**Who needs it**
- Machine builders who pick up and place small metal parts. They need a small pneumatic two-jaw parallel gripper that bolts to an axis and takes their own fingers.

**What it must do**
- Move each jaw 4 mm, both in step, in 0.03 s.
- Grip with 175 N in total when closing at 6 bar, at mid-stroke with 20 mm fingers. The supply varies from 5 to 8 bar.
- Hold 0.8 kg of oily steel (friction 0.1) on 20 mm fingers, with a twofold reserve against slipping.
- Take fingers up to 50 mm long at 8 bar.
- Keep the part from falling if the air fails.
- Signal open, closed and part gripped.

**Limits**
- 65 x 30 x 45 mm with the jaws open, without fingers and fittings.
- 170 g.
- Dry indoor machines, 5 to 60 °C.
- Greasing no more than once in a million cycles.

**What it must fit**
- Mounting face: four M4 on 35 x 20 mm and two 3 mm dowels 35 mm apart. The same holes pass M3 screws from the jaw side.
- Rear mounting instead: two M3 screws passed through from the front, 35 mm apart, 22 mm below the mounting face.
- Air: M5 ports in the front, 25 mm apart, 11 mm below the mounting face. Also hose-free through the mounting face, 25 mm apart and 8 mm behind centre.
- Fingers: two M3 per jaw at a pitch of 8 mm, centred by 5 mm sleeves.
- Switches that customers stock: round magnetic ones for 3.8 mm C-slots, and 3 mm round inductive ones.

**Business**
- 1,000 a year, at a works cost under €120.
- The maker is a precision machining shop. It has no wire erosion, and there is no money for moulds or hardened dies.

# The design

**What the grip asks of the drive**

Two loads set the sizes. The first is 175 N at 6 bar on 20 mm fingers. The payload needs slightly less: 0.8 kg x 9.81 x 2 / 0.1 = 157 N. The second is a 50 mm finger at 8 bar, which tries to tip the jaw out of its guide. Losing the air must also leave some grip, so a spring helps to close the jaws and the air opens them against it.

**One piston and a wedge**

Two small cylinders could push the jaws directly. Each would need about 100 N, or 100 / 0.6 = 167 mm², a bore of 15 mm. But they need two sets of seals, two springs, and racks with a pinion to keep the jaws in step. I choose one piston across the jaws' travel, with a double wedge on its rod. A slanted T-hook on each side runs in its jaw. It pushes the jaw out as the piston moves towards the jaws, and pulls it in on the way back.

The hooks slope 40° to the piston's axis and lose 0.1 mm of jaw in their play on reversal, so 4 mm of jaw takes 4.1 / tan 40° = 4.89 mm of piston. With greased friction of 0.1, the jaws together receive 0.702 / 0.719 - 0.1 = 0.88 of the piston's force. At 45° that falls to 0.72, and the grip at mid-stroke to 160 N before the fingers take their share. At 30° it rises to 1.29, but the travel grows by 2.2 mm in both the cylinder and the wedge's room. That spends most of the spare height, so I drew 40°. That leaves the grip no reserve and falls short at 5 bar, which stays open: the slope has to change, as worked out below.

**A 19 mm bore beside the switch slots**

Closing air acts round the 5 mm rod: (284 - 20) mm² x 0.6 = 158 N. The spring adds 60 N closed and 86 N open, and I allow 8 N for the seals. This gives (158 + 60 - 8) x 0.876 = 184 N closed and about 205 N open at the jaws. A 16 mm bore gives only 152 N at mid-stroke. A 20 mm bore would leave 0.28 mm of wall to the magnetic switches' slots in a body 27 mm deep; 19 mm leaves 0.78 mm.

The closing spring stands inside the hat-shaped piston, round the rod, so spring and rod joint share one height. It is 1.5 mm wire, 13.6 mm outside. At the open end it is 13.8 mm long against 11.25 mm solid. Even at 5 bar, opening has 142 - 86 - 8 = 48 N to spare.

**Air that never crosses a seal**

The opening port enters above the piston's seal. There the bore widens to 20 mm behind a 30° ramp, so the piston's O-ring goes in without touching the port's edge. This mouth sits 0.4 mm to the rear, which leaves 0.66 mm to the switch slots. The closing port leads down to a second drilling at the cylinder floor. A flanged bronze guide there carries the rod and its seal, and the spring holds it in place, so it needs no screws.

One stroke uses 284 x 4.89 = 1.39 cm³, about 9.7 cm³ of free air at 6 bar. In 0.03 s that is 0.3 l/s, for which I give the galleries 2 mm.

**Keeping a long finger straight**

Each jaw is a steel T in a slot cut straight into the housing. Ball guides or bolted steel rails would run with less play, but they add ground parts and fitting work, and the cost aim rules them out. The jaws are 24.5 mm long, and 20.5 mm stay guided when open. At 8 bar a 50 mm finger sees 125 N on a lever of about 55 mm, or 6.9 N m. Spread over two thirds of the guided length, this is a couple of 500 N. On half the length of two 3.1 mm ledges it makes a mean of about 8 MPa, with more at the ends. How long a hard-anodised, greased slot carries that has to be tested.

The housing is aluminium 7075-T6. It holds about 25 cm³ of metal: 70 g in aluminium, but 195 g in steel, more than the whole gripper may weigh.

**Two kinds of switch**

A ring magnet on the piston works the magnetic switches in two front slots. It is plastic-bonded and glued with 0.1 mm all round, so the glue gives as the warm piston grows.

For inductive switches, a clamp on each end holds an eccentric sleeve over the jaw. A small steel dog in the jaw carries a flag 1.3 mm above it. The right flag reaches its switch at 3.4 mm of stroke and signals open. The left one reaches its switch at 0.6 mm and stays there, so a break switch signals closed. Between the two, a part is gripped. No cable runs inside the gripper.

**A thousand a year from bar and sheet**

With no money for hardened dies, the housing, cover and clamps are milled, and the piston and rod guide turned. The housing is cut wider by the growth of its 25 µm coat, then the bore is honed. Wedge and jaws are case-hardened 16MnCr5, ground on their running faces. Without wire erosion, the jaw's slanted recess must be milled to size before hardening, so the hooks get 0.08 mm of play. Springs, O-rings, screws, magnet and centring sleeves need no special tooling.

**Closed from both ends**

After the front and rear plugs, the jaws slide in with their dogs and wait 6.4 mm out. The wedge rises from the jaw side, and its hooks draw them in. Rod guide, spring and piston follow from the mounting face, and one M2.5 screw joins piston and rod. At 0.55 N m it clamps with 0.55 / (0.2 x 0.0025) = 1,100 N, against a pull of about 300 N at 8 bar. The cover and a chamber plate close the two ends; clamps and label come last. A plugged hole in the front lets grease into the guide.

**Against the brief**

- Stroke: 4 mm by the nominal sizes, with nothing to spare, so the tolerances of the piston's stops and of the hook play have to be worked out before release. The hook play costs 0.08 / cos 40° = 0.1 mm on reversal, which would leave a driven jaw at 3.9 mm. The piston's 4.89 mm are enough for 4.1 mm, so the jaw moves 4.1 - 0.1 = 4 mm. One wedge keeps both in step.
- Time of 0.03 s: to be tested.
- Grip of 175 N: to be tested. I estimate 161 N closed and 188 N open on 20 mm fingers, so mid-stroke has no reserve. The 35° hooks described under payload would give it about 175 x 1.06 / 0.876 = 212 N. A dry guide would lose about a third.
- Payload: missed at 5 bar, where the grip falls to about 161 x 184 / 210 = 141 N and the reserve to 1.8. At 6 bar the estimated 161 N covers 157 N, to be tested. Fast moves use up the twofold reserve, and 50 mm fingers don't keep it. The hooks must slope 35° instead, which passes on 0.762 / 0.656 - 0.1 = 1.06 and gives 141 x 1.06 / 0.876 = 171 N at 5 bar, only 9% above 157 N and so to be tested. The piston must then travel 4.1 / tan 35° = 5.86 mm. That costs about 3.7 mm of height, 1.5 mm of it for one more coil in a newly sized spring, about 13 g, and a fifth more pressure on the ledges. The model still has the 40° hooks: the new spring's fatigue life, the way the hooks enter the jaws and the heights from the slot's roof upwards have to be worked out first.
- Supply of 5 to 8 bar: opening is met at 5 bar by 48 N. At 8 bar the closed piston presses on the cover with 211 + 60 = 271 N, or 68 N a screw.
- 50 mm fingers at 8 bar: mean pressure on the ledges about 8 MPa; wear to be tested.
- Air failure: to be tested at full payload, which the spring alone misses. An estimated 40 N from the spring holds 40 x 0.1 / 9.81 = 0.4 kg of oily steel. So every gripper has a pilot-operated non-return valve with a hand vent in its box, and must not carry heavier parts without it. The valve traps the closing air at the M5 port or, hose-free, in the mounting plate. To hold 0.8 kg takes 0.8 x 9.81 / 0.1 = 78 N, or 78 x 210 / 161 = 102 N at the piston. The spring gives 60 - 8 = 52 N of this, and the trapped air gives the other 50 N until it falls to 50 / 26.4 = 1.9 bar. How long that takes, and what the valve adds to the 0.03 s, has to be tested. Heavier parts that must stay up for longer need fingers that reach under them. The model and its list of pieces don't have this valve yet.
- Signals: the flags' positions meet it for parts gripped between 0.6 and 3.4 mm of stroke; switching, above all by the magnet, is to be tested.
- Size: met, 58 x 27 x 39.6 mm with clamps and centring sleeves. The 35° hooks make it 43.3 mm high.
- Mass: about 155 g by estimate without the valve, within 170 g; to be weighed. The 35° hooks would make it about 168 g.
- Temperature and greasing interval: to be tested. I plan grease every 1.5 million cycles.
- Mounting, air and finger interfaces: met. Both kinds of switch fit too, in 3.8 mm slots and in sleeves for 3 mm switches. The front screws cross the through-screws' holes, so only one of these mountings can be used at a time.
- Cost: not yet shown to stay under €120. All pieces must be costed before release, and the valve adds to them. The guide cut into the housing, the unmatched jaws and the recess milled before hardening serve it.

The unmatched jaws are the main trade-off. Their play is 0.04 mm nominal and can reach 0.08 mm, which lets the tip of a 50 mm finger, 56 mm from the ledges, rock by 0.08 x 56 / 20.5 = 0.22 mm either way. The closing spring has little fatigue reserve, and the 0.12 mm of piston travel that makes up for the hook play widens its stress range by 2.5%. The new spring for the 35° hooks, with its one more coil, will work between about the same 640 and 920 MPa, and its life there must be proved on a test rig before release. Magnetic switches enter from the mounting face, so they go in before the gripper is bolted down by it.

design.py (build123d, millimetres) builds the pieces and their assembly, and ends with product, the parts list, where each made piece names the folder of its shop programs. Its other words: bodies: what moves as one, the first standing still; joins: how the copies of a body hold; joints: a tree, each at 0 in the pose drawn; loose: taken away before the rest moves; stops: copies that meet at the end of a range; couples: gears, screws, belts and cables; springs: their two ends; order: each copy with the way it comes from, and how far; show: about six seconds of the product at work; stands: false if it is held, hung or bolted down; mounted: what a wall, door or bench holds; carries: the load of its use; yearly: how many are made in a year; spec: the ratings, loads, sizes and flows of such a product; aside: pushed off its place meanwhile; drives: what moves each axis; tools: tool points with their payload; tolerances: datums, sizes and fits that matter, by piece.

FILE: design.py
"""Pneumatic two-jaw parallel gripper with a closing spring: mounting face up, jaws down and closed."""
from math import cos, pi, radians, sin, tan

from build123d import *


PITCH = {1.6: 0.35, 2: 0.4, 2.5: 0.45, 3: 0.5, 4: 0.7, 5: 0.8}  # ISO 261 coarse threads
CLEAR = {1.6: 1.8, 2: 2.4, 2.5: 2.9, 3: 3.4}  # ISO 273 clearance holes
DRILL_ANGLE = 140
FINE_BREAK, BREAK, LEAD_IN = 0.1, 0.2, 0.3  # chamfers on edges, and where pieces enter each other
SEAL_RAMP = tan(radians(30))  # slope of the lead-ins that a seal passes
SEAL_LEAD = LEAD_IN / SEAL_RAMP

# Housing; heights count from its jaw face
GUIDE_L, GUIDE_H = 50, 15
BLOCK_L, HEIGHT, DEPTH = 42, 37, 27
EDGE = 0.4
MOUNT_X, MOUNT_Y, MOUNT_M, MOUNT_DEEP = 17.5, 10, 4, 8  # four M4 in the base
DOWEL_D, DOWEL_DEEP = 3, 5  # H7, for ISO 8734 dowel pins
REAM_STOCK, REAM_RUN = 0.2, 1
CAP_SEAT_D, CAP_SEAT_DEEP = 5.7, 3.2  # for ISO 4762 M3x40 from the jaw face
CROSS_Z, CROSS_M, CROSS_SEAT_D, CROSS_SEAT_DEEP = 15, 3, 5.8, 9  # for ISO 4762 M3x25 from the front
MARK_AT, MARK_D = (19.3, -6.2), 1.2  # inspection dimple
GROOVE_X, GROOVE_D, GROOVE_MOUTH, GROOVE_IN, GROOVE_END = 3, 3.8, 3, 1.7, 11.8  # C-slots for round magnetic switches
GROOVE_END_DEEP = 3.5  # the ball-shaped end of each groove
WINDOW_D = 6  # the inductive switches look through the overhang
LABEL_W, LABEL_H, LABEL_R, LABEL_T, LABEL_Z = 10.5, 8.5, 2.5, 0.25, 5.2
LABEL_GAP = 0.2  # round the label in its recess
HARD_COAT = 0.025  # half of it grows outward: bores and the T-slot are cut wider by as much, and have their sizes once coated

# Air
PORT_X, PORT_Z, PORT_M, PORT_DEEP = 12.5, 26, 5, 5.4  # M5 ports: left opens, right closes
GALLERY_D = 2
RISER_Y, BASE_PORT_M = 8, 2
FEED_X, FEED_Z = 12.2, 15  # plugged drilling to the spring side of the piston
GREASE_X, GREASE_Z = -10.2, 7.7  # plugged grease hole of the guide
PLUG_M, PLUG_SUNK = 3, 0.2
PLUG_DEEP, PLUG_L, BASE_PLUG_L, REAR_PLUG_L = 4.2, 3, 2, 4  # short plugs: they carry only the air and leave the risers open
SCALLOP_D, SCALLOP_H = 10, 0.7  # slits from the bore to the drillings: a gallery's area; one lies under the seal's travel, one in the wider mouth
SCALLOP_X = FEED_X - SCALLOP_D / 2

# T-slot and wedge drive
NECK_W, NECK_H, SLOT_W, SLOT_TOP = 8, 4.5, 15, 11  # each ledge bears over a width of 3.1
GUIDE_PLAY, HEAD_GAP, SIDE_GAP = 0.04, 0.1, 0.2  # the play comes off the ground jaw
GUIDE_BAND, GUIDE_RA = 0.02, 0.8  # plus or minus on each running face of the coated slot, 0.03 across it; the jaw is ground to 0.01
STROKE, SLOPE = 4.1, 40  # of each jaw, which loses 0.1 of it to the hooks' play on reversal; hooks to the piston axis
RATIO = tan(radians(SLOPE))
TRAVEL = STROKE / RATIO
HOOK_X = 8.2  # where the closed jaw's pulling face meets the top of the slot
HOOK_PLANE = HOOK_X * cos(radians(SLOPE)) - SLOT_TOP * sin(radians(SLOPE))  # that face's distance from the origin
LIP_T, RECESS_T, RECESS_W, THROAT_W = 2.2, 2.8, 6, 3.2  # slanted T-recess in the jaw
ENTRY_X, ENTRY_Z = 4.6, 2.4  # a step under the jaw's inner end opens the recess to the rising hook and blunts the lips
HOOK_PLAY, HOOK_GROOVE, HOOK_LAND, HOOK_LEAD = 0.08, 2.5, 1.2, 0.5  # the play is lost motion only: a grip always bears on the same flanks
WEDGE_W, WEB_W = RECESS_W - 2 * HEAD_GAP, THROAT_W - 2 * LEAD_IN  # the lips clear the corner that the grinding wheel leaves at the web
CATCH = 6.4  # how far the jaws stand out, within 0.5, when the hooks enter them
END_GAP = 0.4  # the wedge stays clear at both ends, so that the piston is the stop
WEDGE_TOP, WEDGE_H = SLOT_TOP - END_GAP, 4.9

# Cylinder
BORE_D, BORE_FLOOR = 19, 14
# The piston seal passes the opening port untouched in a wider mouth, which is set back from the switch grooves
MOUTH_D, MOUTH_Y, MOUTH_END = 20, 0.4, 25.4
ROD_BORE, ROD_PLAY, ROD_M, ROD_THREAD = 5, 0.03, 2.5, 6.5
ROD_D = ROD_BORE - ROD_PLAY
BUSH_SEAT_D, BUSH_PLAY, FLANGE_D, FLANGE_T, HUB_D, HUB_H = 11, 0.06, 17, 1, 10.2, 3  # rod guide: the spring holds it on its flange
BUSH_L = BORE_FLOOR - SLOT_TOP - SIDE_GAP
CORD, GLAND_DEEP, GLAND_W = 1.5, 1.3, 2  # moving O-rings, squeezed 13%
THIN_CORD, THIN_GLAND_DEEP, THIN_GLAND_W = 1, 0.8, 1.4  # static O-rings
GUIDE_GLAND_D = BUSH_SEAT_D + 2 * THIN_GLAND_DEEP
ROD_SEAL_Z = -0.7  # from the underside of the flange
PORT_SEAL_D, PORT_GLAND_D = 2.5, 4.6
SPRING_Z = BORE_FLOOR + FLANGE_T
# EN 10270-1 DH wire with ground ends: 60 N and 640 MPa closed, 86 N and 920 MPa open, which it bears unpeened; open, it is 2.6 short of solid
SPRING = {"wire": 1.5, "outer": 13.6, "active_coils": 5.5, "free_length": 30, "fitted_length": 18.7}  # coiled to EN 15800 grade 2
PISTON_Z = SPRING_Z + TRAVEL
PISTON_D, RIM_H, PISTON_SEAL_Z = 18.8, 4.5, 2.4
CUP_D, CROWN_T, BOSS_D = 14.2, 1.2, 10
CUP_DEEP = SPRING["fitted_length"] - TRAVEL
ROD_END, ROD_SEAT, SOCKET_D, SOCKET_SEAL_Z = 32.5, 6, 8.2, 2  # the rod's H7 socket inside the spring, and its O-ring
SOCKET_Z = ROD_END - ROD_SEAT
MAGNET_D, MAGNET_BORE, MAGNET_T, GLUE_PLAY = 18, 16, 2, 0.2  # a plastic-bonded ring, glued with epoxy: it gives as the warm piston grows
CROWN_D = MAGNET_BORE - GLUE_PLAY
PISTON_SCREW_L, PISTON_SINK_D = 8, 5.8

# Cover
COVER_SEAT_W, COVER_T, COVER_GAP = 30, 1.8, 0.1
COVER_SUNK = 0.1  # only the lands bear on the robot's flange
COVER_TOP = HEIGHT - COVER_SUNK
COVER_W, COVER_Z = COVER_SEAT_W - 2 * COVER_GAP, COVER_TOP - COVER_T
NOTCH_W, NOTCH_DEEP, NOTCH_R = 10, 3.7, 2
COVER_SCREW_X, COVER_SCREW_Y, COVER_M, COVER_SINK_D = 8, 10.5, 2.5, 5.5  # ISO 15065 countersinks
COVER_SCREW_L, COVER_THREAD = 6, 5.2
JACK_Y = 11.8  # jacking thread, the size of the base ports
SPIGOT_D, SPIGOT_H, COVER_SEAL_Z = MOUTH_D - 0.1, 3.1, -1.5
HOLLOW_D = 16.4  # takes the crown of the piston
PISTON_H = COVER_Z - PISTON_Z

# Chamber plate
PLATE_L, PLATE_W, PLATE_T, PLATE_R, PLATE_SUNK, PLATE_GAP = 18, 23.5, 1.5, 2.5, 0.5, 0.3
PLATE_SCREW_X, PLATE_SCREW_Y, PLATE_M, PLATE_SINK_D = 5.6, 9.1, 2, 4.4
PLATE_SCREW_L, PLATE_THREAD = 5, 4.5

# Jaws, in the housing's coordinates when closed
JAW_IN, JAW_OUT, PAD_IN, PAD_PROUD = 0.5, GUIDE_L / 2, 9.8, 1.5
RELIEF_W, RELIEF_DEEP = 0.7, 0.1  # for the grinding wheel, between neck and head
JAW_LOW = PLATE_SUNK + PLATE_GAP
JAW_NECK_W, JAW_W = NECK_W - GUIDE_PLAY, SLOT_W - 2 * HEAD_GAP
JAW_SHOULDER, JAW_TOP = NECK_H + GUIDE_PLAY / 2, SLOT_TOP - GUIDE_PLAY / 2
FINGER_X, FINGER_PITCH, FINGER_M, FINGER_DEEP = 17.4, 8, 3, 6
PIN_HOLE_D, PIN_HOLE_DEEP = 1.5, 3
SLEEVE_D, SLEEVE_BORE, SLEEVE_L, SLEEVE_SEAT = 5, 3.2, 2.4, 1.3  # 5 h6 centring sleeves slip into the H7 seats of jaw and finger
SLEEVE_PLAY = 0.005

# Trip dogs. The flag stands proud of the jaw, so a switch set 0.4 over it sees nothing else.
# Its outer edge works the switch, and it stays under it for the rest of the opening stroke.
DOG_Z, DOG_SLOT_W, DOG_W, DOG_L, DOG_RANGE = 8.7, 4.2, 4.1, 5, 3
FLAG_PROUD, FLAG_BACK = 1.3, 0.5  # over the jaw, and from the dog's outer end
DOG_TOP = SLOT_TOP + FLAG_PROUD - DOG_Z
# A make switch on the right signals open over the last 0.6 of the stroke, a break switch on the left closed over the first 0.6
DOG_SETS = (2.5, 0.2)  # how far the right and the left dog are screwed in
DOG_M, DOG_SCREW_L, DOG_SINK_D, DOG_THREAD = 1.6, 10, 3.6, 5.2
DOG_SPRING = {"wire": 0.2, "outer": 2.2, "active_coils": 6.5, "free_length": 6.5}  # the same spring on both sides, coiled to EN 15800 grade 2
DOG_POCKET_D, DOG_POCKET_DEEP, DOG_SEAT_X = 2.5, 2.5, JAW_OUT - DOG_L - DOG_RANGE
OPEN_SPRING_L, CLOSED_SPRING_L = (DOG_POCKET_DEEP + DOG_RANGE - setting for setting in DOG_SETS)
CHANNEL_W, CHANNEL_H, CHANNEL_X = 5, FLAG_PROUD + SIDE_GAP, DOG_SEAT_X + 1  # the flag's way in the roof of the T-slot
LOCK_X, LOCK_M, LOCK_L = 21.8, 2, 4  # reached when the jaw stands open; three turns slack it still lies inside the jaw

# Sensor clamps
CLAMP_W, CLAMP_L, CLAMP_H, CLAMP_TOP = 8, 18, 7.8, 27.5
CLAMP_X, CLAMP_Z = (BLOCK_L + CLAMP_W) / 2, CLAMP_TOP - CLAMP_H / 2
CLAMP_BORE, SLIT_W, SLIT_END = 6, 1, -7.4
CLAMP_SCREW_Y, CLAMP_M, CLAMP_THREAD, CLAMP_SEAT_D = 5.6, 2, 5, 4.2
FIX_SEAT, FIX_L, PINCH_SEAT, PINCH_L = 6, 6, 2.1, 10  # the front screw holds the inner leg, the rear one pinches
SWITCH_D, THROW, ECCENTRIC_L, ECCENTRIC_SLIT = 3, 1, 7.5, 0.4  # for 3 mm inductive switches
ECCENTRIC_GRIP = 0.03  # the slit sleeve springs shut by so much in its bore, and stays there while the pinch screw is slack
ECCENTRIC_D, ECCENTRIC_BORE = CLAMP_BORE + ECCENTRIC_GRIP, SWITCH_D + ECCENTRIC_GRIP

LIFT = PAD_PROUD + SLEEVE_L - SLEEVE_SEAT  # the jaw face above the floor

# Screw heads: diameter, rim, drive size, drive depth
SUNK_HEAD = {1.6: (3, 0.3, 0.4, 0.4), 2: (3.8, 0.3, 1.75, 0.6), 2.5: (4.7, 0.4, 2.4, 1)}
CAP_HEAD = (3.8, 2, 1.5, 1.1)
GRUB_KEY = {2: 0.9, 3: 1.5, 5: 2.5}

UP = (Align.CENTER, Align.CENTER, Align.MIN)
DOWN = (Align.CENTER, Align.CENTER, Align.MAX)
SIDES = (1, -1)
MOUTH_AXIS = Axis((0, MOUTH_Y, 0), (0, 0, 1))


def corners(x, y):
    return [(-x, -y), (x, -y), (x, y), (-x, y)]


MOUNTS = corners(MOUNT_X, MOUNT_Y)
COVER_SCREWS = corners(COVER_SCREW_X, COVER_SCREW_Y)
PLATE_SCREWS = corners(PLATE_SCREW_X, PLATE_SCREW_Y)
DOWELS = [(s * MOUNT_X, 0) for s in SIDES]
RISERS = [(s * PORT_X, RISER_Y) for s in SIDES]
GROOVES = [(s * GROOVE_X, GROOVE_IN - DEPTH / 2) for s in SIDES]
PORTS = [(s * PORT_X, PORT_Z) for s in SIDES]
CROSS_HOLES = [(s * MOUNT_X, CROSS_Z) for s in SIDES]
CLAMP_HOLES = [(s * CLAMP_SCREW_Y, CLAMP_Z) for s in SIDES]
FINGERS = [(FINGER_X + s * FINGER_PITCH / 2, 0) for s in SIDES]
FEEDS = (FEED_Z, PORT_Z)  # where the right and the left port reach the bore
RISER_DEPTHS = [COVER_Z - z + GALLERY_D / 4 for z in FEEDS]
FEED_DEEP = DEPTH / 2 + RISER_Y + GALLERY_D / 2


def tap_drill(m):
    return round(m - PITCH[m], 2)


def tap_drill_depth(m, depth):
    return depth + 1.6 * PITCH[m]


def tap_mouth(m):
    return 1.08 * m


def drill_point(d):
    return d / 2 / tan(radians(DRILL_ANGLE / 2))


def slope_x(z, off=0.0):
    """x at height z of the slanted plane that lies off outside the jaw's pulling face."""
    return HOOK_X + (z - SLOT_TOP) * RATIO + off / cos(radians(SLOPE))


def slope_band(inner, outer):
    """The strip between two slanted planes, through the height of the guide."""
    low, high = -PAD_PROUD, SLOT_TOP + 1
    return [(slope_x(low, inner), low), (slope_x(low, outer), low), (slope_x(high, outer), high), (slope_x(high, inner), high)]


def wedge_outline(stock=0.0):
    off, tip, land = RECESS_T - HOOK_PLAY / 2, WEDGE_TOP - WEDGE_H, WEDGE_TOP - HOOK_LAND
    end = slope_x(land, off)
    half = [(slope_x(tip, off + stock), tip), (end, land - stock / sin(radians(SLOPE))),
            (end, WEDGE_TOP - HOOK_LEAD), (end - HOOK_LEAD, WEDGE_TOP)]
    return half + [(-x, z) for x, z in reversed(half)]


def housing_outline():
    g, b = GUIDE_L / 2, BLOCK_L / 2
    half = [(g - EDGE, 0), (g, EDGE), (g, GUIDE_H - EDGE), (g - EDGE, GUIDE_H), (b, GUIDE_H), (b, HEIGHT - EDGE), (b - EDGE, HEIGHT)]
    return half + [(-x, z) for x, z in reversed(half)]


def head_sunk(m, sink_d):
    """How far a countersunk head lies under the face."""
    return (sink_d - SUNK_HEAD[m][0]) / 2 - SUNK_HEAD[m][1]


def bored(d, depth):
    Cylinder(d / 2, depth, align=DOWN, mode=Mode.SUBTRACT)


def drilled(d, depth):
    bored(d, depth)
    with Locations((0, 0, -depth)):
        Cone(0, d / 2, drill_point(d), align=DOWN, mode=Mode.SUBTRACT)


def sunk(d):
    Cone(0, d / 2, d / 2, align=DOWN, mode=Mode.SUBTRACT)


def tapped(m, depth):
    drilled(tap_drill(m), tap_drill_depth(m, depth))
    bored(m, depth)
    sunk(tap_mouth(m))


def make_housing():
    base, seat, jaw_face = Plane.XY.offset(HEIGHT), Plane.XY.offset(COVER_Z), Plane((0, 0, 0), (1, 0, 0), (0, 0, -1))
    front, rear = Plane.XZ.offset(DEPTH / 2), Plane((0, DEPTH / 2, 0), (-1, 0, 0), (0, 1, 0))
    ends = [Plane((s * BLOCK_L / 2, 0, 0), (0, s, 0), (s, 0, 0)) for s in SIDES]
    with BuildPart() as housing:
        with BuildSketch(Plane.XZ):
            Polygon(*housing_outline(), align=None)
        extrude(amount=DEPTH / 2, both=True)
        chamfer(housing.faces().filter_by(Axis.Y).edges(), EDGE)
        # Cover seat between the two lands
        with BuildSketch(Plane.XZ):
            half = [(COVER_SEAT_W / 2, COVER_Z), (COVER_SEAT_W / 2, HEIGHT - BREAK), (COVER_SEAT_W / 2 + BREAK, HEIGHT)]
            Polygon(*half, *[(-x, z) for x, z in reversed(half)], align=None)
        extrude(amount=DEPTH, both=True, mode=Mode.SUBTRACT)
        chamfer(housing.edges().filter_by(Axis.X).filter_by_position(Axis.Z, COVER_Z - BREAK, COVER_Z + BREAK), BREAK)
        # T-slot, channels of the trip dogs, switch windows and the seat of the chamber plate
        with BuildSketch(Plane.YZ):
            half = [(NECK_W / 2 + LEAD_IN, 0), (NECK_W / 2, LEAD_IN), (NECK_W / 2, NECK_H - FINE_BREAK),
                    (NECK_W / 2 + FINE_BREAK, NECK_H), (SLOT_W / 2, NECK_H), (SLOT_W / 2, SLOT_TOP)]
            Polygon(*half, *[(-y, z) for y, z in reversed(half)], align=None)
        extrude(amount=GUIDE_L, both=True, mode=Mode.SUBTRACT)
        with BuildSketch(Plane.XY.offset(SLOT_TOP)):
            with Locations(*[(s * JAW_OUT, 0) for s in SIDES]):
                SlotCenterToCenter(2 * (JAW_OUT - CHANNEL_X), CHANNEL_W)
        extrude(amount=CHANNEL_H, mode=Mode.SUBTRACT)
        with Locations(*[(s * CLAMP_X, 0, GUIDE_H) for s in SIDES]):
            bored(WINDOW_D, GUIDE_H - SLOT_TOP)
        with BuildSketch():
            RectangleRounded(PLATE_L + 2 * PLATE_GAP, PLATE_W + 2 * PLATE_GAP, PLATE_R + PLATE_GAP)
        extrude(amount=PLATE_SUNK, mode=Mode.SUBTRACT)
        with Locations(jaw_face.offset(-PLATE_SUNK)), Locations(*PLATE_SCREWS):
            tapped(PLATE_M, PLATE_THREAD)
        # Cylinder bore, and the seat of the rod guide with the gland of its seal
        with BuildSketch(Plane.YZ):
            r, b, g, step = BORE_D / 2, BUSH_SEAT_D / 2, GUIDE_GLAND_D / 2, BORE_FLOOR - THIN_GLAND_W
            Polygon((0, SLOT_TOP), (b, SLOT_TOP), (b, step), (g, step), (g, BORE_FLOOR - LEAD_IN), (g + LEAD_IN, BORE_FLOOR), (r, BORE_FLOOR),
                    (r, COVER_Z), (0, COVER_Z), align=None)
        revolve(axis=Axis.Z, mode=Mode.SUBTRACT)
        # Mouth, with a lead-in for the cover seal and a ramp down into the bore for the piston seal
        with BuildSketch(Plane.XZ.offset(-MOUTH_Y)):
            r, foot = MOUTH_D / 2, BORE_D / 2 - 2 * MOUTH_Y
            low = MOUTH_END - (r - foot) / SEAL_RAMP
            Polygon((0, low), (foot, low), (r, MOUTH_END), (r, COVER_Z - SEAL_LEAD), (r + LEAD_IN, COVER_Z), (0, COVER_Z), align=None)
        revolve(axis=MOUTH_AXIS, mode=Mode.SUBTRACT)
        with Locations(seat), Locations(*COVER_SCREWS):
            tapped(COVER_M, COVER_THREAD)
        # Mounting: from the base, from the jaw face and from the front
        with Locations(base):
            with Locations(*MOUNTS):
                bored(tap_drill(MOUNT_M), HEIGHT)
                bored(MOUNT_M, MOUNT_DEEP)
                sunk(tap_mouth(MOUNT_M))
            with Locations(*DOWELS):
                drilled(DOWEL_D - REAM_STOCK, DOWEL_DEEP + REAM_RUN)
                bored(DOWEL_D, DOWEL_DEEP)
                sunk(DOWEL_D + 2 * BREAK)
            with Locations(MARK_AT):
                sunk(MARK_D)
        with Locations(jaw_face), Locations(*MOUNTS):
            bored(CAP_SEAT_D, CAP_SEAT_DEEP)
        with Locations(front), Locations(*CROSS_HOLES):
            CounterBoreHole(CLEAR[CROSS_M] / 2, CROSS_SEAT_D / 2, CROSS_SEAT_DEEP)
            sunk(CROSS_SEAT_D + 2 * FINE_BREAK)
        # Ports, galleries, risers and the slits that lead them into the bore
        with Locations(front, rear), Locations(*PORTS):
            tapped(PORT_M, PORT_DEEP)
        with Locations(front):
            with Locations(*PORTS):
                Hole(GALLERY_D / 2)
            with Locations((FEED_X, FEED_Z)):
                tapped(PLUG_M, PLUG_DEEP)
                drilled(GALLERY_D, FEED_DEEP)
            with Locations((GREASE_X, GREASE_Z)):
                tapped(PLUG_M, PLUG_DEEP)
                bored(tap_drill(PLUG_M), DEPTH / 2)
        for side, riser, z, depth in zip(SIDES, RISERS, FEEDS, RISER_DEPTHS):
            with Locations((*riser, COVER_Z)):
                drilled(GALLERY_D, depth)
                bored(PORT_GLAND_D, THIN_GLAND_DEEP)
            with Locations((side * SCALLOP_X, 0, z)):
                Cylinder(SCALLOP_D / 2, SCALLOP_H, mode=Mode.SUBTRACT)
        # Threads for the sensor clamps, switch grooves and the recess for the label
        with Locations(*ends), Locations(*CLAMP_HOLES):
            tapped(CLAMP_M, CLAMP_THREAD)
        with Locations(seat), Locations(*GROOVES):
            drilled(GROOVE_D, COVER_Z - GROOVE_END)
        with BuildSketch(front):
            with Locations(*[(x, (GROOVE_END + HEIGHT) / 2) for x, _ in GROOVES]):
                SlotCenterToCenter(HEIGHT - GROOVE_END, GROOVE_MOUTH, rotation=90)
        extrude(amount=GROOVE_MOUTH / 2 - GROOVE_END_DEEP, mode=Mode.SUBTRACT)
        with Locations(front.offset(GROOVE_MOUTH / 2 - GROOVE_END_DEEP)), Locations(*[(x, GROOVE_END) for x, _ in GROOVES]):
            Sphere(GROOVE_MOUTH / 2, mode=Mode.SUBTRACT)
        with BuildSketch(front):
            with Locations(*[(x, (GROOVE_END + HEIGHT) / 2) for x, _ in GROOVES]):
                SlotCenterToCenter(HEIGHT - GROOVE_END, GROOVE_MOUTH + 2 * BREAK, rotation=90)
        extrude(amount=-2 * BREAK, taper=45, mode=Mode.SUBTRACT)
        with BuildSketch(front):
            with Locations((0, LABEL_Z)):
                RectangleRounded(LABEL_W + 2 * LABEL_GAP, LABEL_H + 2 * LABEL_GAP, LABEL_R + LABEL_GAP)
        extrude(amount=-LABEL_T, mode=Mode.SUBTRACT)
    return housing.part


def make_cover():
    with BuildPart() as cover:
        with BuildSketch():
            Rectangle(COVER_W, DEPTH)
            with Locations((0, -DEPTH / 2)):
                RectangleRounded(NOTCH_W, 2 * NOTCH_DEEP, NOTCH_R, mode=Mode.SUBTRACT)
        extrude(amount=COVER_T)
        chamfer(cover.edges().group_by(Axis.Z)[-1], BREAK)
        # Spigot with the groove of the cover seal
        with BuildSketch(Plane.XZ.offset(-MOUTH_Y)):
            r, low = SPIGOT_D / 2, -SPIGOT_H
            Polygon((0, 0), (0, low), (r - LEAD_IN, low), (r, low + LEAD_IN), (r, 0), align=None)
            with Locations((MOUTH_D / 2, COVER_SEAL_Z)):
                Rectangle(2 * THIN_GLAND_DEEP, THIN_GLAND_W, mode=Mode.SUBTRACT)
        revolve(axis=MOUTH_AXIS)
        bored(HOLLOW_D, SPIGOT_H)
        with Locations((0, 0, COVER_T)):
            with Locations(*COVER_SCREWS):
                bored(CLEAR[COVER_M], COVER_T)
                sunk(COVER_SINK_D)
            with Locations(*RISERS, (0, JACK_Y)):
                bored(BASE_PORT_M, COVER_T)
                sunk(tap_mouth(BASE_PORT_M))
    return cover.part


def make_piston():
    r, cup, crown, boss, seat = PISTON_D / 2, CUP_D / 2, CROWN_D / 2, BOSS_D / 2, ROD_BORE / 2
    top, hole, sink = CUP_DEEP + CROWN_T, CLEAR[ROD_M] / 2, PISTON_SINK_D / 2
    socket, mouth, floor = SOCKET_D / 2, SOCKET_Z - PISTON_Z, ROD_END - PISTON_Z
    with BuildPart() as piston:
        with BuildSketch(Plane.XZ):
            Polygon((cup + LEAD_IN, 0), (r - LEAD_IN, 0), (r, LEAD_IN), (r, RIM_H), (crown, RIM_H), (crown, top - LEAD_IN),
                    (crown - LEAD_IN, top), (boss, top), (boss, PISTON_H), (sink, PISTON_H), (hole, PISTON_H - sink + hole), (hole, floor),
                    (seat, floor), (seat, mouth + LEAD_IN), (seat + LEAD_IN, mouth), (socket, mouth), (socket, CUP_DEEP),
                    (cup, CUP_DEEP), (cup, LEAD_IN), align=None)
            with Locations((BORE_D / 2, PISTON_SEAL_Z)):
                Rectangle(2 * GLAND_DEEP, GLAND_W, mode=Mode.SUBTRACT)
            with Locations((seat, mouth + SOCKET_SEAL_Z)):
                Rectangle(2 * THIN_GLAND_DEEP, THIN_GLAND_W, mode=Mode.SUBTRACT)
        revolve(axis=Axis.Z)
    return piston.part


def make_rod_guide():
    r, boss, hub, top = ROD_BORE / 2, (BUSH_SEAT_D - BUSH_PLAY) / 2, HUB_D / 2, FLANGE_T + HUB_H
    with BuildPart() as guide:
        with BuildSketch(Plane.XZ):
            Polygon((r, LEAD_IN - BUSH_L), (r + LEAD_IN, -BUSH_L), (boss - LEAD_IN, -BUSH_L), (boss, SEAL_LEAD - BUSH_L), (boss, 0),
                    (FLANGE_D / 2, 0), (FLANGE_D / 2, FLANGE_T), (hub, FLANGE_T), (hub, top - LEAD_IN), (hub - LEAD_IN, top), (r, top), align=None)
            with Locations((r, ROD_SEAL_Z)):
                Rectangle(2 * GLAND_DEEP, GLAND_W, mode=Mode.SUBTRACT)
        revolve(axis=Axis.Z)
    return guide.part


def make_wedge():
    with BuildPart() as wedge:
        with BuildSketch(Plane.XZ):
            Polygon(*wedge_outline(), align=None)
        extrude(amount=WEDGE_W / 2, both=True)
        # Four slanted grooves leave a T-hook at each end
        with BuildSketch(Plane.XZ.offset(WEB_W / 2), Plane.XZ.offset(-WEDGE_W / 2)):
            Polygon(*slope_band(HOOK_PLAY / 2 - HOOK_GROOVE, HOOK_PLAY / 2), align=None)
            mirror(about=Plane.YZ)
        extrude(amount=(WEDGE_W - WEB_W) / 2, mode=Mode.SUBTRACT)
        tops = wedge.edges().group_by(Axis.Z)[-1].filter_by(Axis.X).group_by(Axis.X)
        chamfer(tops[0] + tops[-1], LEAD_IN)
        with BuildSketch(Plane.XZ):
            r = ROD_D / 2
            Polygon((0, WEDGE_TOP), (r, WEDGE_TOP), (r, ROD_END - SEAL_LEAD), (r - LEAD_IN, ROD_END), (0, ROD_END), align=None)
        revolve(axis=Axis.Z)
        with Locations((0, 0, ROD_END)):
            tapped(ROD_M, ROD_THREAD)
    return wedge.part


def make_jaw():
    middle, length = (JAW_IN + JAW_OUT) / 2, JAW_OUT - JAW_IN
    with BuildPart() as jaw:
        # Head, relief and neck of the T, with the steps that pass the chamber plate and let the hook in
        with BuildSketch(Plane.XY.offset(JAW_SHOULDER)) as head:
            with Locations((middle, 0)):
                Rectangle(length, JAW_W)
            chamfer(head.vertices(), 2 * LEAD_IN)
        extrude(amount=JAW_TOP - JAW_SHOULDER)
        chamfer(jaw.edges().group_by(Axis.Z)[-1], LEAD_IN)
        chamfer(jaw.edges().group_by(Axis.Z)[0], BREAK)
        with BuildSketch(Plane.XY.offset(JAW_SHOULDER)):
            with Locations((middle, 0)):
                Rectangle(length - 2 * LEAD_IN, JAW_NECK_W - 2 * RELIEF_DEEP)
        extrude(amount=-RELIEF_W)
        with BuildSketch(Plane.XY.offset(-PAD_PROUD)) as neck:
            with Locations((middle, 0)):
                Rectangle(length, JAW_NECK_W)
            chamfer(neck.vertices(), LEAD_IN)
        extrude(amount=JAW_SHOULDER - RELIEF_W + PAD_PROUD)
        for x, z in ((PAD_IN, JAW_LOW), (ENTRY_X, ENTRY_Z)):
            with Locations((0, 0, z)):
                Box(2 * x, JAW_W, z + PAD_PROUD, align=DOWN, mode=Mode.SUBTRACT)
        # Slanted T-recess: room for the wedge's core, the throat between the lips, room for the hook.
        # It is milled to size before hardening instead of wire-cut after it
        for inner, outer, width in ((-HOOK_X, -LIP_T, RECESS_W), (-LIP_T, 0, THROAT_W), (0, RECESS_T, RECESS_W)):
            with BuildSketch(Plane.XZ):
                Polygon(*slope_band(inner, outer), align=None)
            extrude(amount=width / 2, both=True, mode=Mode.SUBTRACT)
        # Finger face
        with Locations(Plane((0, 0, -PAD_PROUD), (1, 0, 0), (0, 0, -1))):
            with Locations(*FINGERS):
                tapped(FINGER_M, FINGER_DEEP)
                bored(SLEEVE_D, SLEEVE_SEAT)
                sunk(SLEEVE_D + 2 * BREAK)
            with Locations((FINGER_X, 0)):
                drilled(PIN_HOLE_D, PIN_HOLE_DEEP)
        # Bed of the trip dog and its two threads
        with BuildSketch(Plane.YZ.offset(JAW_OUT)):
            with Locations((0, SLOT_TOP)):
                SlotCenterToCenter(2 * (SLOT_TOP - DOG_Z), DOG_SLOT_W, rotation=90)
        extrude(amount=DOG_SEAT_X - JAW_OUT, mode=Mode.SUBTRACT)
        with Locations(Plane.YZ.offset(JAW_OUT)), Locations((0, DOG_Z)):
            bored(DOG_M, JAW_OUT - DOG_SEAT_X + DOG_THREAD)
            drilled(tap_drill(DOG_M), JAW_OUT - DOG_SEAT_X + tap_drill_depth(DOG_M, DOG_THREAD))
        with Locations(Plane.XZ.offset(JAW_W / 2)), Locations((LOCK_X, DOG_Z)):
            bored(LOCK_M, JAW_W / 2)
            sunk(tap_mouth(LOCK_M))
    return jaw.part


def make_centring_sleeve():
    with BuildPart() as sleeve:
        Cylinder((SLEEVE_D - SLEEVE_PLAY) / 2, SLEEVE_L, align=UP)
        chamfer(sleeve.edges(), BREAK)
        Hole(SLEEVE_BORE / 2)
    return sleeve.part


def make_trip_dog():
    with BuildPart() as dog:
        with BuildSketch():
            Circle(DOG_W / 2)
            Rectangle(DOG_W, DOG_TOP, align=(Align.CENTER, Align.MIN))
        extrude(amount=-DOG_L)
        with Locations((0, DOG_TOP, 0)):
            Box(DOG_W, 2 * FLAG_PROUD, 2 * FLAG_BACK, mode=Mode.SUBTRACT)
        with Locations(Plane((0, 0, -DOG_L), (1, 0, 0), (0, 0, -1))):
            drilled(DOG_POCKET_D, DOG_POCKET_DEEP)
        CounterSinkHole(CLEAR[DOG_M] / 2, DOG_SINK_D / 2, counter_sink_angle=90)
    return dog.part


def make_chamber_plate():
    with BuildPart() as plate:
        with BuildSketch():
            RectangleRounded(PLATE_L, PLATE_W, PLATE_R)
        extrude(amount=PLATE_T)
        with Locations((0, 0, PLATE_T)), Locations(*PLATE_SCREWS):
            CounterSinkHole(CLEAR[PLATE_M] / 2, PLATE_SINK_D / 2, counter_sink_angle=90)
    return plate.part


def make_sensor_clamp():
    with BuildPart() as clamp:
        with BuildSketch() as plan:
            Rectangle(CLAMP_W, CLAMP_L)
            chamfer(plan.vertices(), LEAD_IN)
        extrude(amount=CLAMP_H / 2, both=True)
        Hole(CLAMP_BORE / 2)
        chamfer(clamp.faces().filter_by(Axis.Z).edges(), BREAK)
        with Locations((0, SLIT_END, 0)):
            Box(SLIT_W, CLAMP_L, CLAMP_H, align=(Align.CENTER, Align.MIN, Align.CENTER), mode=Mode.SUBTRACT)
        for y, seat in ((-CLAMP_SCREW_Y, FIX_SEAT), (CLAMP_SCREW_Y, PINCH_SEAT)):
            with Locations(Plane.YZ.offset(CLAMP_W / 2)), Locations((y, 0)):
                CounterBoreHole(CLEAR[CLAMP_M] / 2, CLAMP_SEAT_D / 2, seat)
    return clamp.part


def make_eccentric_sleeve():
    with BuildPart() as sleeve:
        Cylinder(ECCENTRIC_D / 2, ECCENTRIC_L)
        chamfer(sleeve.edges().group_by(Axis.Z)[0], BREAK)
        with Locations((THROW, 0)):
            Hole(ECCENTRIC_BORE / 2)
        Box(ECCENTRIC_D, ECCENTRIC_SLIT, ECCENTRIC_L, align=(Align.MAX, Align.CENTER, Align.CENTER), mode=Mode.SUBTRACT)
    return sleeve.part


def make_label():
    with BuildPart() as label:
        with BuildSketch():
            RectangleRounded(LABEL_W, LABEL_H, LABEL_R)
        extrude(amount=LABEL_T)
    return label.part


def tube(outer, inner, length):
    with BuildPart() as ring:
        Cylinder(outer / 2, length, align=UP)
        Hole(inner / 2)
    return ring.part


def make_closing_spring():
    return tube(SPRING["outer"], SPRING["outer"] - 2 * SPRING["wire"], SPRING["fitted_length"])


def make_dog_spring():
    return tube(DOG_SPRING["outer"], DOG_SPRING["outer"] - 2 * DOG_SPRING["wire"], CLOSED_SPRING_L)


def make_open_dog_spring():
    return tube(DOG_SPRING["outer"], DOG_SPRING["outer"] - 2 * DOG_SPRING["wire"], OPEN_SPRING_L)


def make_magnet():
    return tube(MAGNET_D, MAGNET_BORE, MAGNET_T)


def make_o_ring(bore, cord):
    with BuildPart() as ring:
        Torus((bore + cord) / 2, cord / 2)
    return ring.part


def make_countersunk_screw(m, length, drive):
    head, rim, size, deep = SUNK_HEAD[m]
    with BuildPart() as screw:
        Cylinder(m / 2, length, align=DOWN)
        chamfer(screw.edges().sort_by(Axis.Z)[0], m / 10)
        Cylinder(head / 2, rim, align=DOWN)
        with Locations((0, 0, -rim)):
            Cone(m / 2, head / 2, (head - m) / 2, align=DOWN)
        with BuildSketch() as recess:
            if drive == "six-lobe":
                Circle(size / 2)
                with PolarLocations(0.54 * size, 6, start_angle=30):
                    Circle(0.19 * size, mode=Mode.SUBTRACT)
                fillet(recess.vertices(), 0.05 * size)
            else:
                Rectangle(2 * head, size)
        extrude(amount=-deep, mode=Mode.SUBTRACT)
    return screw.part


def make_cap_screw(length):
    head, high, key, deep = CAP_HEAD
    with BuildPart() as screw:
        Cylinder(head / 2, high, align=UP)
        Cylinder(CLAMP_M / 2, length, align=DOWN)
        ends = screw.edges().sort_by(Axis.Z)
        chamfer([ends[0], ends[-1]], BREAK)
        with BuildSketch(Plane.XY.offset(high)):
            RegularPolygon(key / 2, 6, major_radius=False)
        extrude(amount=-deep, mode=Mode.SUBTRACT)
    return screw.part


def make_grub_screw(m, length):
    with BuildPart() as screw:
        Cylinder(m / 2, length, align=DOWN)
        chamfer(screw.edges().sort_by(Axis.Z)[0], 0.12 * m)
        chamfer(screw.edges().sort_by(Axis.Z)[-1], 0.06 * m)
        with BuildSketch():
            RegularPolygon(GRUB_KEY[m] / 2, 6, major_radius=False)
        extrude(amount=-0.4 * length, mode=Mode.SUBTRACT)
    return screw.part


def at(x, y, z, out=(0, 0, 1), x_dir=None):
    """A place in the housing's coordinates, with the piece's z along out."""
    return Plane((x, y, z + LIFT), x_dir or ((0, 1, 0) if out[0] else (1, 0, 0)), out).location


def countersunk(name, m, length):
    head, rim, _, _ = SUNK_HEAD[m]
    thread = {"male": True, "d": m, "pitch": PITCH[m], "from": [0, 0, (m - head) / 2 - rim], "to": [0, 0, -length]}
    return {"bought": f"{name} M{m}x{length}", "material": "stainless steel 304", "finish": "stainless steel", "threads": [thread]}


def o_ring(bore, cord):
    return {"bought": f"ORING {bore:g}x{cord:g}", "material": "rubber NBR", "finish": "black rubber"}

RIGHT, LEFT, FRONT, REAR, BELOW, ABOVE = (1, 0, 0), (-1, 0, 0), (0, -1, 0), (0, 1, 0), (0, 0, -1), (0, 0, 1)
JAW_TURNS = (Rot(0, 0, 0), Rot(0, 0, 180))
ECCENTRIC_TURNS = (-65, -85)  # as they are set
PISTON_RING, ROD_RING, SOCKET_RING = (BORE_D - 2 * CORD, CORD), (ROD_BORE, CORD), (ROD_BORE, THIN_CORD)
COVER_RING, PORT_RING, GUIDE_RING = (MOUTH_D - 2 * THIN_CORD, THIN_CORD), (PORT_SEAL_D, THIN_CORD), (BUSH_SEAT_D, THIN_CORD)

if __name__ == "__main__":
    jaw, sleeve, dog = make_jaw(), make_centring_sleeve(), make_trip_dog()
    dog_places = [turn * at(JAW_OUT - setting, 0, DOG_Z, RIGHT) for turn, setting in zip(JAW_TURNS, DOG_SETS)]
    clamp, eccentric, port_seal = make_sensor_clamp(), make_eccentric_sleeve(), make_o_ring(*PORT_RING)
    cover_screw = make_countersunk_screw(COVER_M, COVER_SCREW_L, "six-lobe")
    plate_screw = make_countersunk_screw(PLATE_M, PLATE_SCREW_L, "six-lobe")
    piston_screw = make_countersunk_screw(ROD_M, PISTON_SCREW_L, "six-lobe")
    dog_screw = make_countersunk_screw(DOG_M, DOG_SCREW_L, "slot")
    fixing_screw, pinch_screw = make_cap_screw(FIX_L), make_cap_screw(PINCH_L)
    lock_screw, base_plug = make_grub_screw(LOCK_M, LOCK_L), make_grub_screw(BASE_PORT_M, BASE_PLUG_L)
    front_plug, rear_plug = make_grub_screw(PLUG_M, PLUG_L), make_grub_screw(PORT_M, REAR_PLUG_L)
    assembly = Compound(children=[
        at(0, 0, 0) * make_housing(),  # Housing-1
        at(0, 0, COVER_Z) * make_cover(),  # Cover-1
        at(0, MOUTH_Y, COVER_Z + COVER_SEAL_Z) * make_o_ring(*COVER_RING),  # Cover seal-1
        *[at(x, y, COVER_Z - THIN_GLAND_DEEP / 2) * port_seal for x, y in RISERS],  # Port seal
        *[at(x, y, COVER_TOP - head_sunk(COVER_M, COVER_SINK_D)) * cover_screw for x, y in COVER_SCREWS],  # Cover screw
        *[at(x, y, COVER_TOP - PLUG_SUNK) * base_plug for x, y in RISERS],  # Base plug
        *[at(x, PLUG_SUNK - DEPTH / 2, z, FRONT) * front_plug for x, z in ((FEED_X, FEED_Z), (GREASE_X, GREASE_Z))],  # Front plug
        *[at(x, DEPTH / 2 - PLUG_SUNK, z, REAR) * rear_plug for x, z in PORTS],  # Rear plug
        at(0, 0, BORE_FLOOR) * make_rod_guide(),  # Rod guide-1
        at(0, 0, BORE_FLOOR + ROD_SEAL_Z) * make_o_ring(*ROD_RING),  # Rod seal-1
        at(0, 0, BORE_FLOOR - THIN_GLAND_W + THIN_CORD / 2) * make_o_ring(*GUIDE_RING),  # Guide seal-1
        at(0, 0, SPRING_Z) * make_closing_spring(),  # Closing spring-1
        at(0, 0, PISTON_Z) * make_piston(),  # Piston-1
        at(0, 0, PISTON_Z + PISTON_SEAL_Z) * make_o_ring(*PISTON_RING),  # Piston seal-1
        at(0, 0, SOCKET_Z + SOCKET_SEAL_Z) * make_o_ring(*SOCKET_RING),  # Socket seal-1
        at(0, 0, PISTON_Z + RIM_H) * make_magnet(),  # Magnet-1
        at(0, 0, PISTON_Z + PISTON_H - head_sunk(ROD_M, PISTON_SINK_D)) * piston_screw,  # Piston screw-1
        at(0, 0, 0) * make_wedge(),  # Wedge-1
        *[turn * at(0, 0, 0) * jaw for turn in JAW_TURNS],  # Jaw
        *[turn * at(x, y, -LIFT) * sleeve for turn in JAW_TURNS for x, y in FINGERS],  # Centring sleeve
        *[place * dog for place in dog_places],  # Trip dog
        at(DOG_SEAT_X, 0, DOG_Z, RIGHT) * make_open_dog_spring(),  # Open dog spring-1
        at(-DOG_SEAT_X, 0, DOG_Z, LEFT) * make_dog_spring(),  # Dog spring-1
        *[place * Pos(0, 0, -head_sunk(DOG_M, DOG_SINK_D)) * dog_screw for place in dog_places],  # Dog screw
        *[turn * at(LOCK_X, -DOG_W / 2 - LOCK_L, DOG_Z, FRONT) * lock_screw for turn in JAW_TURNS],  # Dog lock screw
        at(0, 0, PLATE_SUNK, BELOW) * make_chamber_plate(),  # Chamber plate-1
        *[at(x, y, PLATE_SUNK - PLATE_T + head_sunk(PLATE_M, PLATE_SINK_D), BELOW) * plate_screw for x, y in PLATE_SCREWS],  # Plate screw
        *[at(s * CLAMP_X, 0, CLAMP_Z, (0, 0, s), (s, 0, 0)) * clamp for s in SIDES],  # Sensor clamp
        *[at(s * CLAMP_X, 0, CLAMP_Z) * Rot(0, 0, a) * eccentric for s, a in zip(SIDES, ECCENTRIC_TURNS)],  # Eccentric sleeve
        *[at(s * (BLOCK_L / 2 + CLAMP_W - FIX_SEAT), -CLAMP_SCREW_Y, CLAMP_Z, (s, 0, 0)) * fixing_screw for s in SIDES],  # Fixing screw
        *[at(s * (BLOCK_L / 2 + CLAMP_W - PINCH_SEAT), CLAMP_SCREW_Y, CLAMP_Z, (s, 0, 0)) * pinch_screw for s in SIDES],  # Pinch screw
        at(0, LABEL_T - DEPTH / 2, LABEL_Z, FRONT) * make_label(),  # Label-1
    ])

# Air is the only supply: 6 bar rated, 8 at most, from a 5/2 valve outside. Vented, the spring closes the jaws.
# A pilot-operated non-return valve with a hand vent comes in the box and traps the closing air if the supply fails.
# The wedge runs freely both ways: air or the spring keeps the grip.
# At 6 bar the piston pulls with 158 N and the spring with 60 to 86 N; the seals take 8 N. Greased (friction 0.1), the wedge passes on 0.87 of the rest.
# So the jaws together grip with 184 N closed and 205 N open, or with 45 to 68 N on the spring alone.
# Fingers tip the jaws in their guide, which takes more: 161 to 188 N remain at 20 mm, and 127 to 145 N at 50 mm.
# The peak grip on the longest finger presses the ledges and the roof of the T-slot with 10 MPa at most.
RATED_BAR, PEAK_BAR, STROKE_SECONDS, PAYLOAD_KG = 6, 8, 0.03, 0.8
GRIP_N, PEAK_GRIP_N, FINGER_L = 175, 250, 50  # rated, at mid-stroke with 20 mm fingers; at the jaws, open at 8 bar; the longest finger
NEWTONS_A_BAR = 0.1 * pi * BORE_D**2 / 4
JAW_BODIES = ("right jaw", "left jaw")
DOG_COPIES = {n: [spring, f"Trip dog-{n}", f"Dog screw-{n}"] for n, spring in ((1, "Open dog spring-1"), (2, "Dog spring-1"))}
JAW_COPIES = {n: [f"Jaw-{n}", *copies, f"Dog lock screw-{n}"] for n, copies in DOG_COPIES.items()}
SLEEVE_SEATS = [(body, s * x) for s, body in zip(SIDES, JAW_BODIES) for x, _ in FINGERS]
ROOF = [0, (NECK_W + SLOT_W) / 4, SLOT_TOP]
LEDGES = [[FINGER_X, s * (NECK_W + SLOT_W) / 4, NECK_H] for s in SIDES]
FLANKS = [[FINGER_X, s * NECK_W / 2, NECK_H / 2] for s in SIDES]
BLACK = "#26282b anodised aluminium"

product = {
    "name": "Pneumatic parallel gripper",
    "yearly": 1000,
    "pieces": {
        "Housing": {"folder": "housing", "material": "aluminium 7075-T6", "finish": BLACK},
        "Cover": {"folder": "cover", "material": "aluminium 7075-T6", "finish": BLACK},
        "Piston": {"folder": "piston", "material": "aluminium 7075-T6", "finish": "anodised aluminium"},
        "Rod guide": {"folder": "rod_guide", "material": "phosphor bronze", "finish": "bronze"},
        "Wedge": {"folder": "wedge", "material": "case-hardening steel 16MnCr5", "finish": "steel"},
        "Jaw": {"folder": "jaw", "material": "case-hardening steel 16MnCr5", "finish": "steel"},
        "Centring sleeve": {"bought": f"hardened centring sleeve {SLEEVE_D} h6 x {SLEEVE_BORE} x {SLEEVE_L}", "material": "stainless steel 420", "finish": "stainless steel"},
        "Trip dog": {"folder": "trip_dog", "material": "free-cutting steel 11SMnPb30", "finish": "blackened steel"},
        "Chamber plate": {"folder": "chamber_plate", "material": "stainless steel 304", "finish": "stainless steel"},
        "Sensor clamp": {"folder": "sensor_clamp", "material": "aluminium 7075-T6", "finish": BLACK},
        "Eccentric sleeve": {"folder": "eccentric_sleeve", "material": "stainless steel 303", "finish": "stainless steel"},
        "Closing spring": {"folder": "closing_spring", "material": "spring steel", "finish": "steel"},
        "Dog spring": {"folder": "dog_spring", "material": "spring steel", "finish": "steel"},
        "Open dog spring": {"folder": "open_dog_spring", "material": "spring steel", "finish": "steel"},
        "Label": {"folder": "label", "material": "PET", "finish": "#dcdcd4 plastic"},
        "Cover screw": countersunk("six-lobe countersunk screw ISO 14581", COVER_M, COVER_SCREW_L),
        "Plate screw": countersunk("six-lobe countersunk screw ISO 14581", PLATE_M, PLATE_SCREW_L),
        "Dog screw": countersunk("slotted countersunk screw ISO 2009", DOG_M, DOG_SCREW_L),
        "Piston screw": countersunk("six-lobe countersunk screw ISO 14581", ROD_M, PISTON_SCREW_L),
        "Fixing screw": {"bought": f"ISO4762 M{CLAMP_M}x{FIX_L}"},
        "Pinch screw": {"bought": f"ISO4762 M{CLAMP_M}x{PINCH_L}"},
        "Dog lock screw": {"bought": f"ISO4026 M{LOCK_M}x{LOCK_L}"},
        "Base plug": {"bought": f"ISO4026 M{BASE_PORT_M}x{BASE_PLUG_L}", "finish": "stainless steel"},
        "Front plug": {"bought": f"ISO4026 M{PLUG_M}x{PLUG_L}", "finish": "stainless steel"},
        "Rear plug": {"bought": f"ISO4026 M{PORT_M}x{REAR_PLUG_L}", "finish": "stainless steel"},
        "Piston seal": o_ring(*PISTON_RING),
        "Rod seal": o_ring(*ROD_RING),
        "Socket seal": o_ring(*SOCKET_RING),
        "Guide seal": o_ring(*GUIDE_RING),
        "Cover seal": o_ring(*COVER_RING),
        "Port seal": o_ring(*PORT_RING),
        "Magnet": {"bought": f"plastic-bonded neodymium ring magnet {MAGNET_D} x {MAGNET_BORE} x {MAGNET_T}, axial, 0.68 T, 120 C", "finish": "black plastic", "grams": 0.65},
    },
    "bodies": {
        "housing": ["Housing-1"],
        "piston": ["Piston-1", "Piston seal-1", "Socket seal-1", "Magnet-1", "Piston screw-1", "Wedge-1"],
        **{body: JAW_COPIES[n] for n, body in enumerate(JAW_BODIES, 1)},
        **{f"sleeve {n}": [f"Centring sleeve-{n}"] for n in (1, 2, 3, 4)},
    },
    "joins": [
        ["Magnet-1", "Piston-1", "glue"],
        ["Label-1", "Housing-1", "glue"],
        *[[f"Eccentric sleeve-{n}", f"Sensor clamp-{n}", "clamp"] for n in (1, 2)],
    ],
    "joints": [
        {"name": "piston", "type": "slide", "on": "housing", "moves": "piston", "at": [0, 0, LIFT + BORE_FLOOR], "axis": BELOW, "range": [0, TRAVEL]},
        *[{"name": body, "type": "slide", "on": "housing", "moves": body, "at": [s * FINGER_X, 0, LIFT + (NECK_H + SLOT_TOP) / 2],
           "axis": [s, 0, 0], "range": [0, STROKE]} for s, body in zip(SIDES, JAW_BODIES)],
        # The centring sleeves stick in their greased seats and pull out by hand; a fitted finger traps them
        *[{"name": f"sleeve {n}", "type": "slide", "on": body, "moves": f"sleeve {n}", "at": [x, 0, LIFT - PAD_PROUD],
           "axis": BELOW, "range": [0, SLEEVE_L], "loose": True} for n, (body, x) in enumerate(SLEEVE_SEATS, 1)],
    ],
    # The slanted hooks both push and pull the jaws
    "couples": [{"follows": body, "drive": "piston", "ratio": RATIO, "between": [f"Jaw-{n}", "Wedge-1"]} for n, body in enumerate(JAW_BODIES, 1)],
    "stops": [
        {"joint": "piston", "at": 0, "between": ["Piston-1", "Cover-1"]},
        {"joint": "piston", "at": TRAVEL, "between": ["Piston-1", "Rod guide-1"]},
    ],
    "springs": [{"copy": "Closing spring-1", "from": ["housing", [0, 0, LIFT + SPRING_Z]], "to": ["piston", [0, 0, LIFT + PISTON_Z + CUP_DEEP]]}],
    # The air's thrust in opening; in closing it is 7% less and the spring helps
    "drives": [{"joint": "piston", "by": ["Housing-1", "Piston-1"], "rated": round(RATED_BAR * NEWTONS_A_BAR),
                "peak": round(PEAK_BAR * NEWTONS_A_BAR), "speed": round(TRAVEL / STROKE_SECONDS)}],
    "tools": [{"on": f"Jaw-{n}", "at": [s * FINGER_X, 0, LIFT - PAD_PROUD], "payload_kg": PAYLOAD_KG / 2} for n, s in enumerate(SIDES, 1)],
    # Plugs go in with thread sealant, and the screws of piston, cover and plate with threadlocker
    # The T-slot, hooks, rod, bore, O-rings and sleeve seats get PTFE grease; guide and hooks get more every 1.5 million cycles
    "order": [
        {"put": ["Housing-1"]},
        {"put": ["Front plug-1", "Front plug-2"], "from": FRONT, "travel": 10},
        {"put": ["Rear plug-1", "Rear plug-2"], "from": REAR, "travel": 10},
        *[step for n, s in enumerate(SIDES, 1) for step in (
            {"group": f"jaw {n}", "steps": [
                {"put": [f"Jaw-{n}"]},
                *[{"put": [name], "from": [s, 0, 0], "travel": 15} for name in DOG_COPIES[n]],
                {"put": [f"Dog lock screw-{n}"], "from": [0, -s, 0], "travel": 10}]},
            {"put": [f"@jaw {n}"], "from": [s, 0, 0], "travel": 30})],
        # The hooks rise through the jaws' entry steps, meet the lips with their slopes and draw the jaws in
        {"put": ["Wedge-1"], "from": BELOW, "travel": 40, "aside": {name: [s * CATCH, 0, 0] for n, s in enumerate(SIDES, 1) for name in JAW_COPIES[n]}},
        {"put": ["Guide seal-1"], "from": ABOVE, "travel": 35},
        {"group": "guide", "steps": [{"put": ["Rod guide-1"]}, {"put": ["Rod seal-1"], "from": BELOW, "travel": 10}]},
        {"put": ["@guide"], "from": ABOVE, "travel": 35},
        {"put": ["Closing spring-1"], "from": ABOVE, "travel": 30},
        {"group": "piston", "steps": [
            {"put": ["Piston-1"]},
            {"put": ["Piston seal-1"], "from": BELOW, "travel": 10},
            {"put": ["Socket seal-1"], "from": BELOW, "travel": 15},
            {"put": ["Magnet-1"], "from": ABOVE, "travel": 15}]},
        {"put": ["@piston"], "from": ABOVE, "travel": 25},
        # A fixture holds the piston down until its screw is in; 0.55 N m clamps the rod's end with over three times the greatest pull
        {"put": ["Piston screw-1"], "from": ABOVE, "travel": 20},
        {"put": ["Port seal-1", "Port seal-2"], "from": ABOVE, "travel": 10},
        {"group": "cover", "steps": [
            {"put": ["Cover-1"]},
            {"put": ["Cover seal-1"], "from": BELOW, "travel": 10},
            {"put": ["Base plug-1", "Base plug-2"], "from": ABOVE, "travel": 10}]},
        {"put": ["@cover"], "from": ABOVE, "travel": 15},
        {"put": [f"Cover screw-{n}" for n in (1, 2, 3, 4)], "from": ABOVE, "travel": 15},
        {"put": ["Chamber plate-1"], "from": BELOW, "travel": 10},
        {"put": [f"Plate screw-{n}" for n in (1, 2, 3, 4)], "from": BELOW, "travel": 10},
        {"put": [f"Centring sleeve-{n}" for n in (1, 2, 3, 4)], "from": BELOW, "travel": 10},
        *[step for n, s in enumerate(SIDES, 1) for step in (
            {"put": [f"Sensor clamp-{n}"], "from": [s, 0, 0], "travel": 15},
            {"put": [f"Fixing screw-{n}"], "from": [s, 0, 0], "travel": 15},
            {"put": [f"Eccentric sleeve-{n}"], "from": ABOVE, "travel": 20},
            {"put": [f"Pinch screw-{n}"], "from": [s, 0, 0], "travel": 15})],
        {"put": ["Label-1"], "from": FRONT, "travel": 10},
    ],
    "show": [{"move": {"piston": to}, "seconds": seconds} for to, seconds in ((TRAVEL, 1.5), (0, 1.5), (TRAVEL, 0.75), (0, 0.75), (TRAVEL, 0.75), (0, 0.75))],
    # The running faces of the T-slot are finished in one set-up, and gauged after coating and lapping
    "tolerances": {"Housing": {"general": "ISO 2768-mK", "datums": [ROOF, FLANKS[0], [BLOCK_L / 2, 0, CLAMP_Z]],
                               "features": [{"at": face, "place": GUIDE_BAND, "ra": GUIDE_RA} for face in (ROOF, *LEDGES, *FLANKS)]}},
    "carries": [{"on": ["Jaw-1", "Jaw-2"], "newtons": 300}],
    "stands": False,
    "mounted": ["Housing-1"],
    "spec": {
        "size": [BLOCK_L + 2 * CLAMP_W, DEPTH, HEIGHT + LIFT],
        "grams": 155,
        "mates": [["Housing-1", "M5"], ["Housing-1", "M4"], ["Jaw-1", "M3"], ["Jaw-2", "M3"]],
        "work": [{"drive": "piston", "by": "fluid", "out": body, "travel": STROKE, "newtons": GRIP_N / 2, "rated": round(RATED_BAR * NEWTONS_A_BAR)}
                 for body in JAW_BODIES],
        "loads": [{"in": "Housing-1", "bar": PEAK_BAR},
                  *[{"on": f"Jaw-{n}", "newtons": PEAK_GRIP_N / 2, "way": [s, 0, 0], "at": [s * FINGER_X, 0, LIFT - PAD_PROUD - FINGER_L]}
                    for n, s in enumerate(SIDES, 1)]],
        "flows": [{"of": "air", "bar": RATED_BAR, "in": [s * PORT_X, 1 - DEPTH / 2, LIFT + PORT_Z], "out": [s * (BORE_D / 2 - 1), 0, LIFT + z + 2], "bore": 1}
                  for s, z in zip(SIDES, FEEDS)],
    },
}
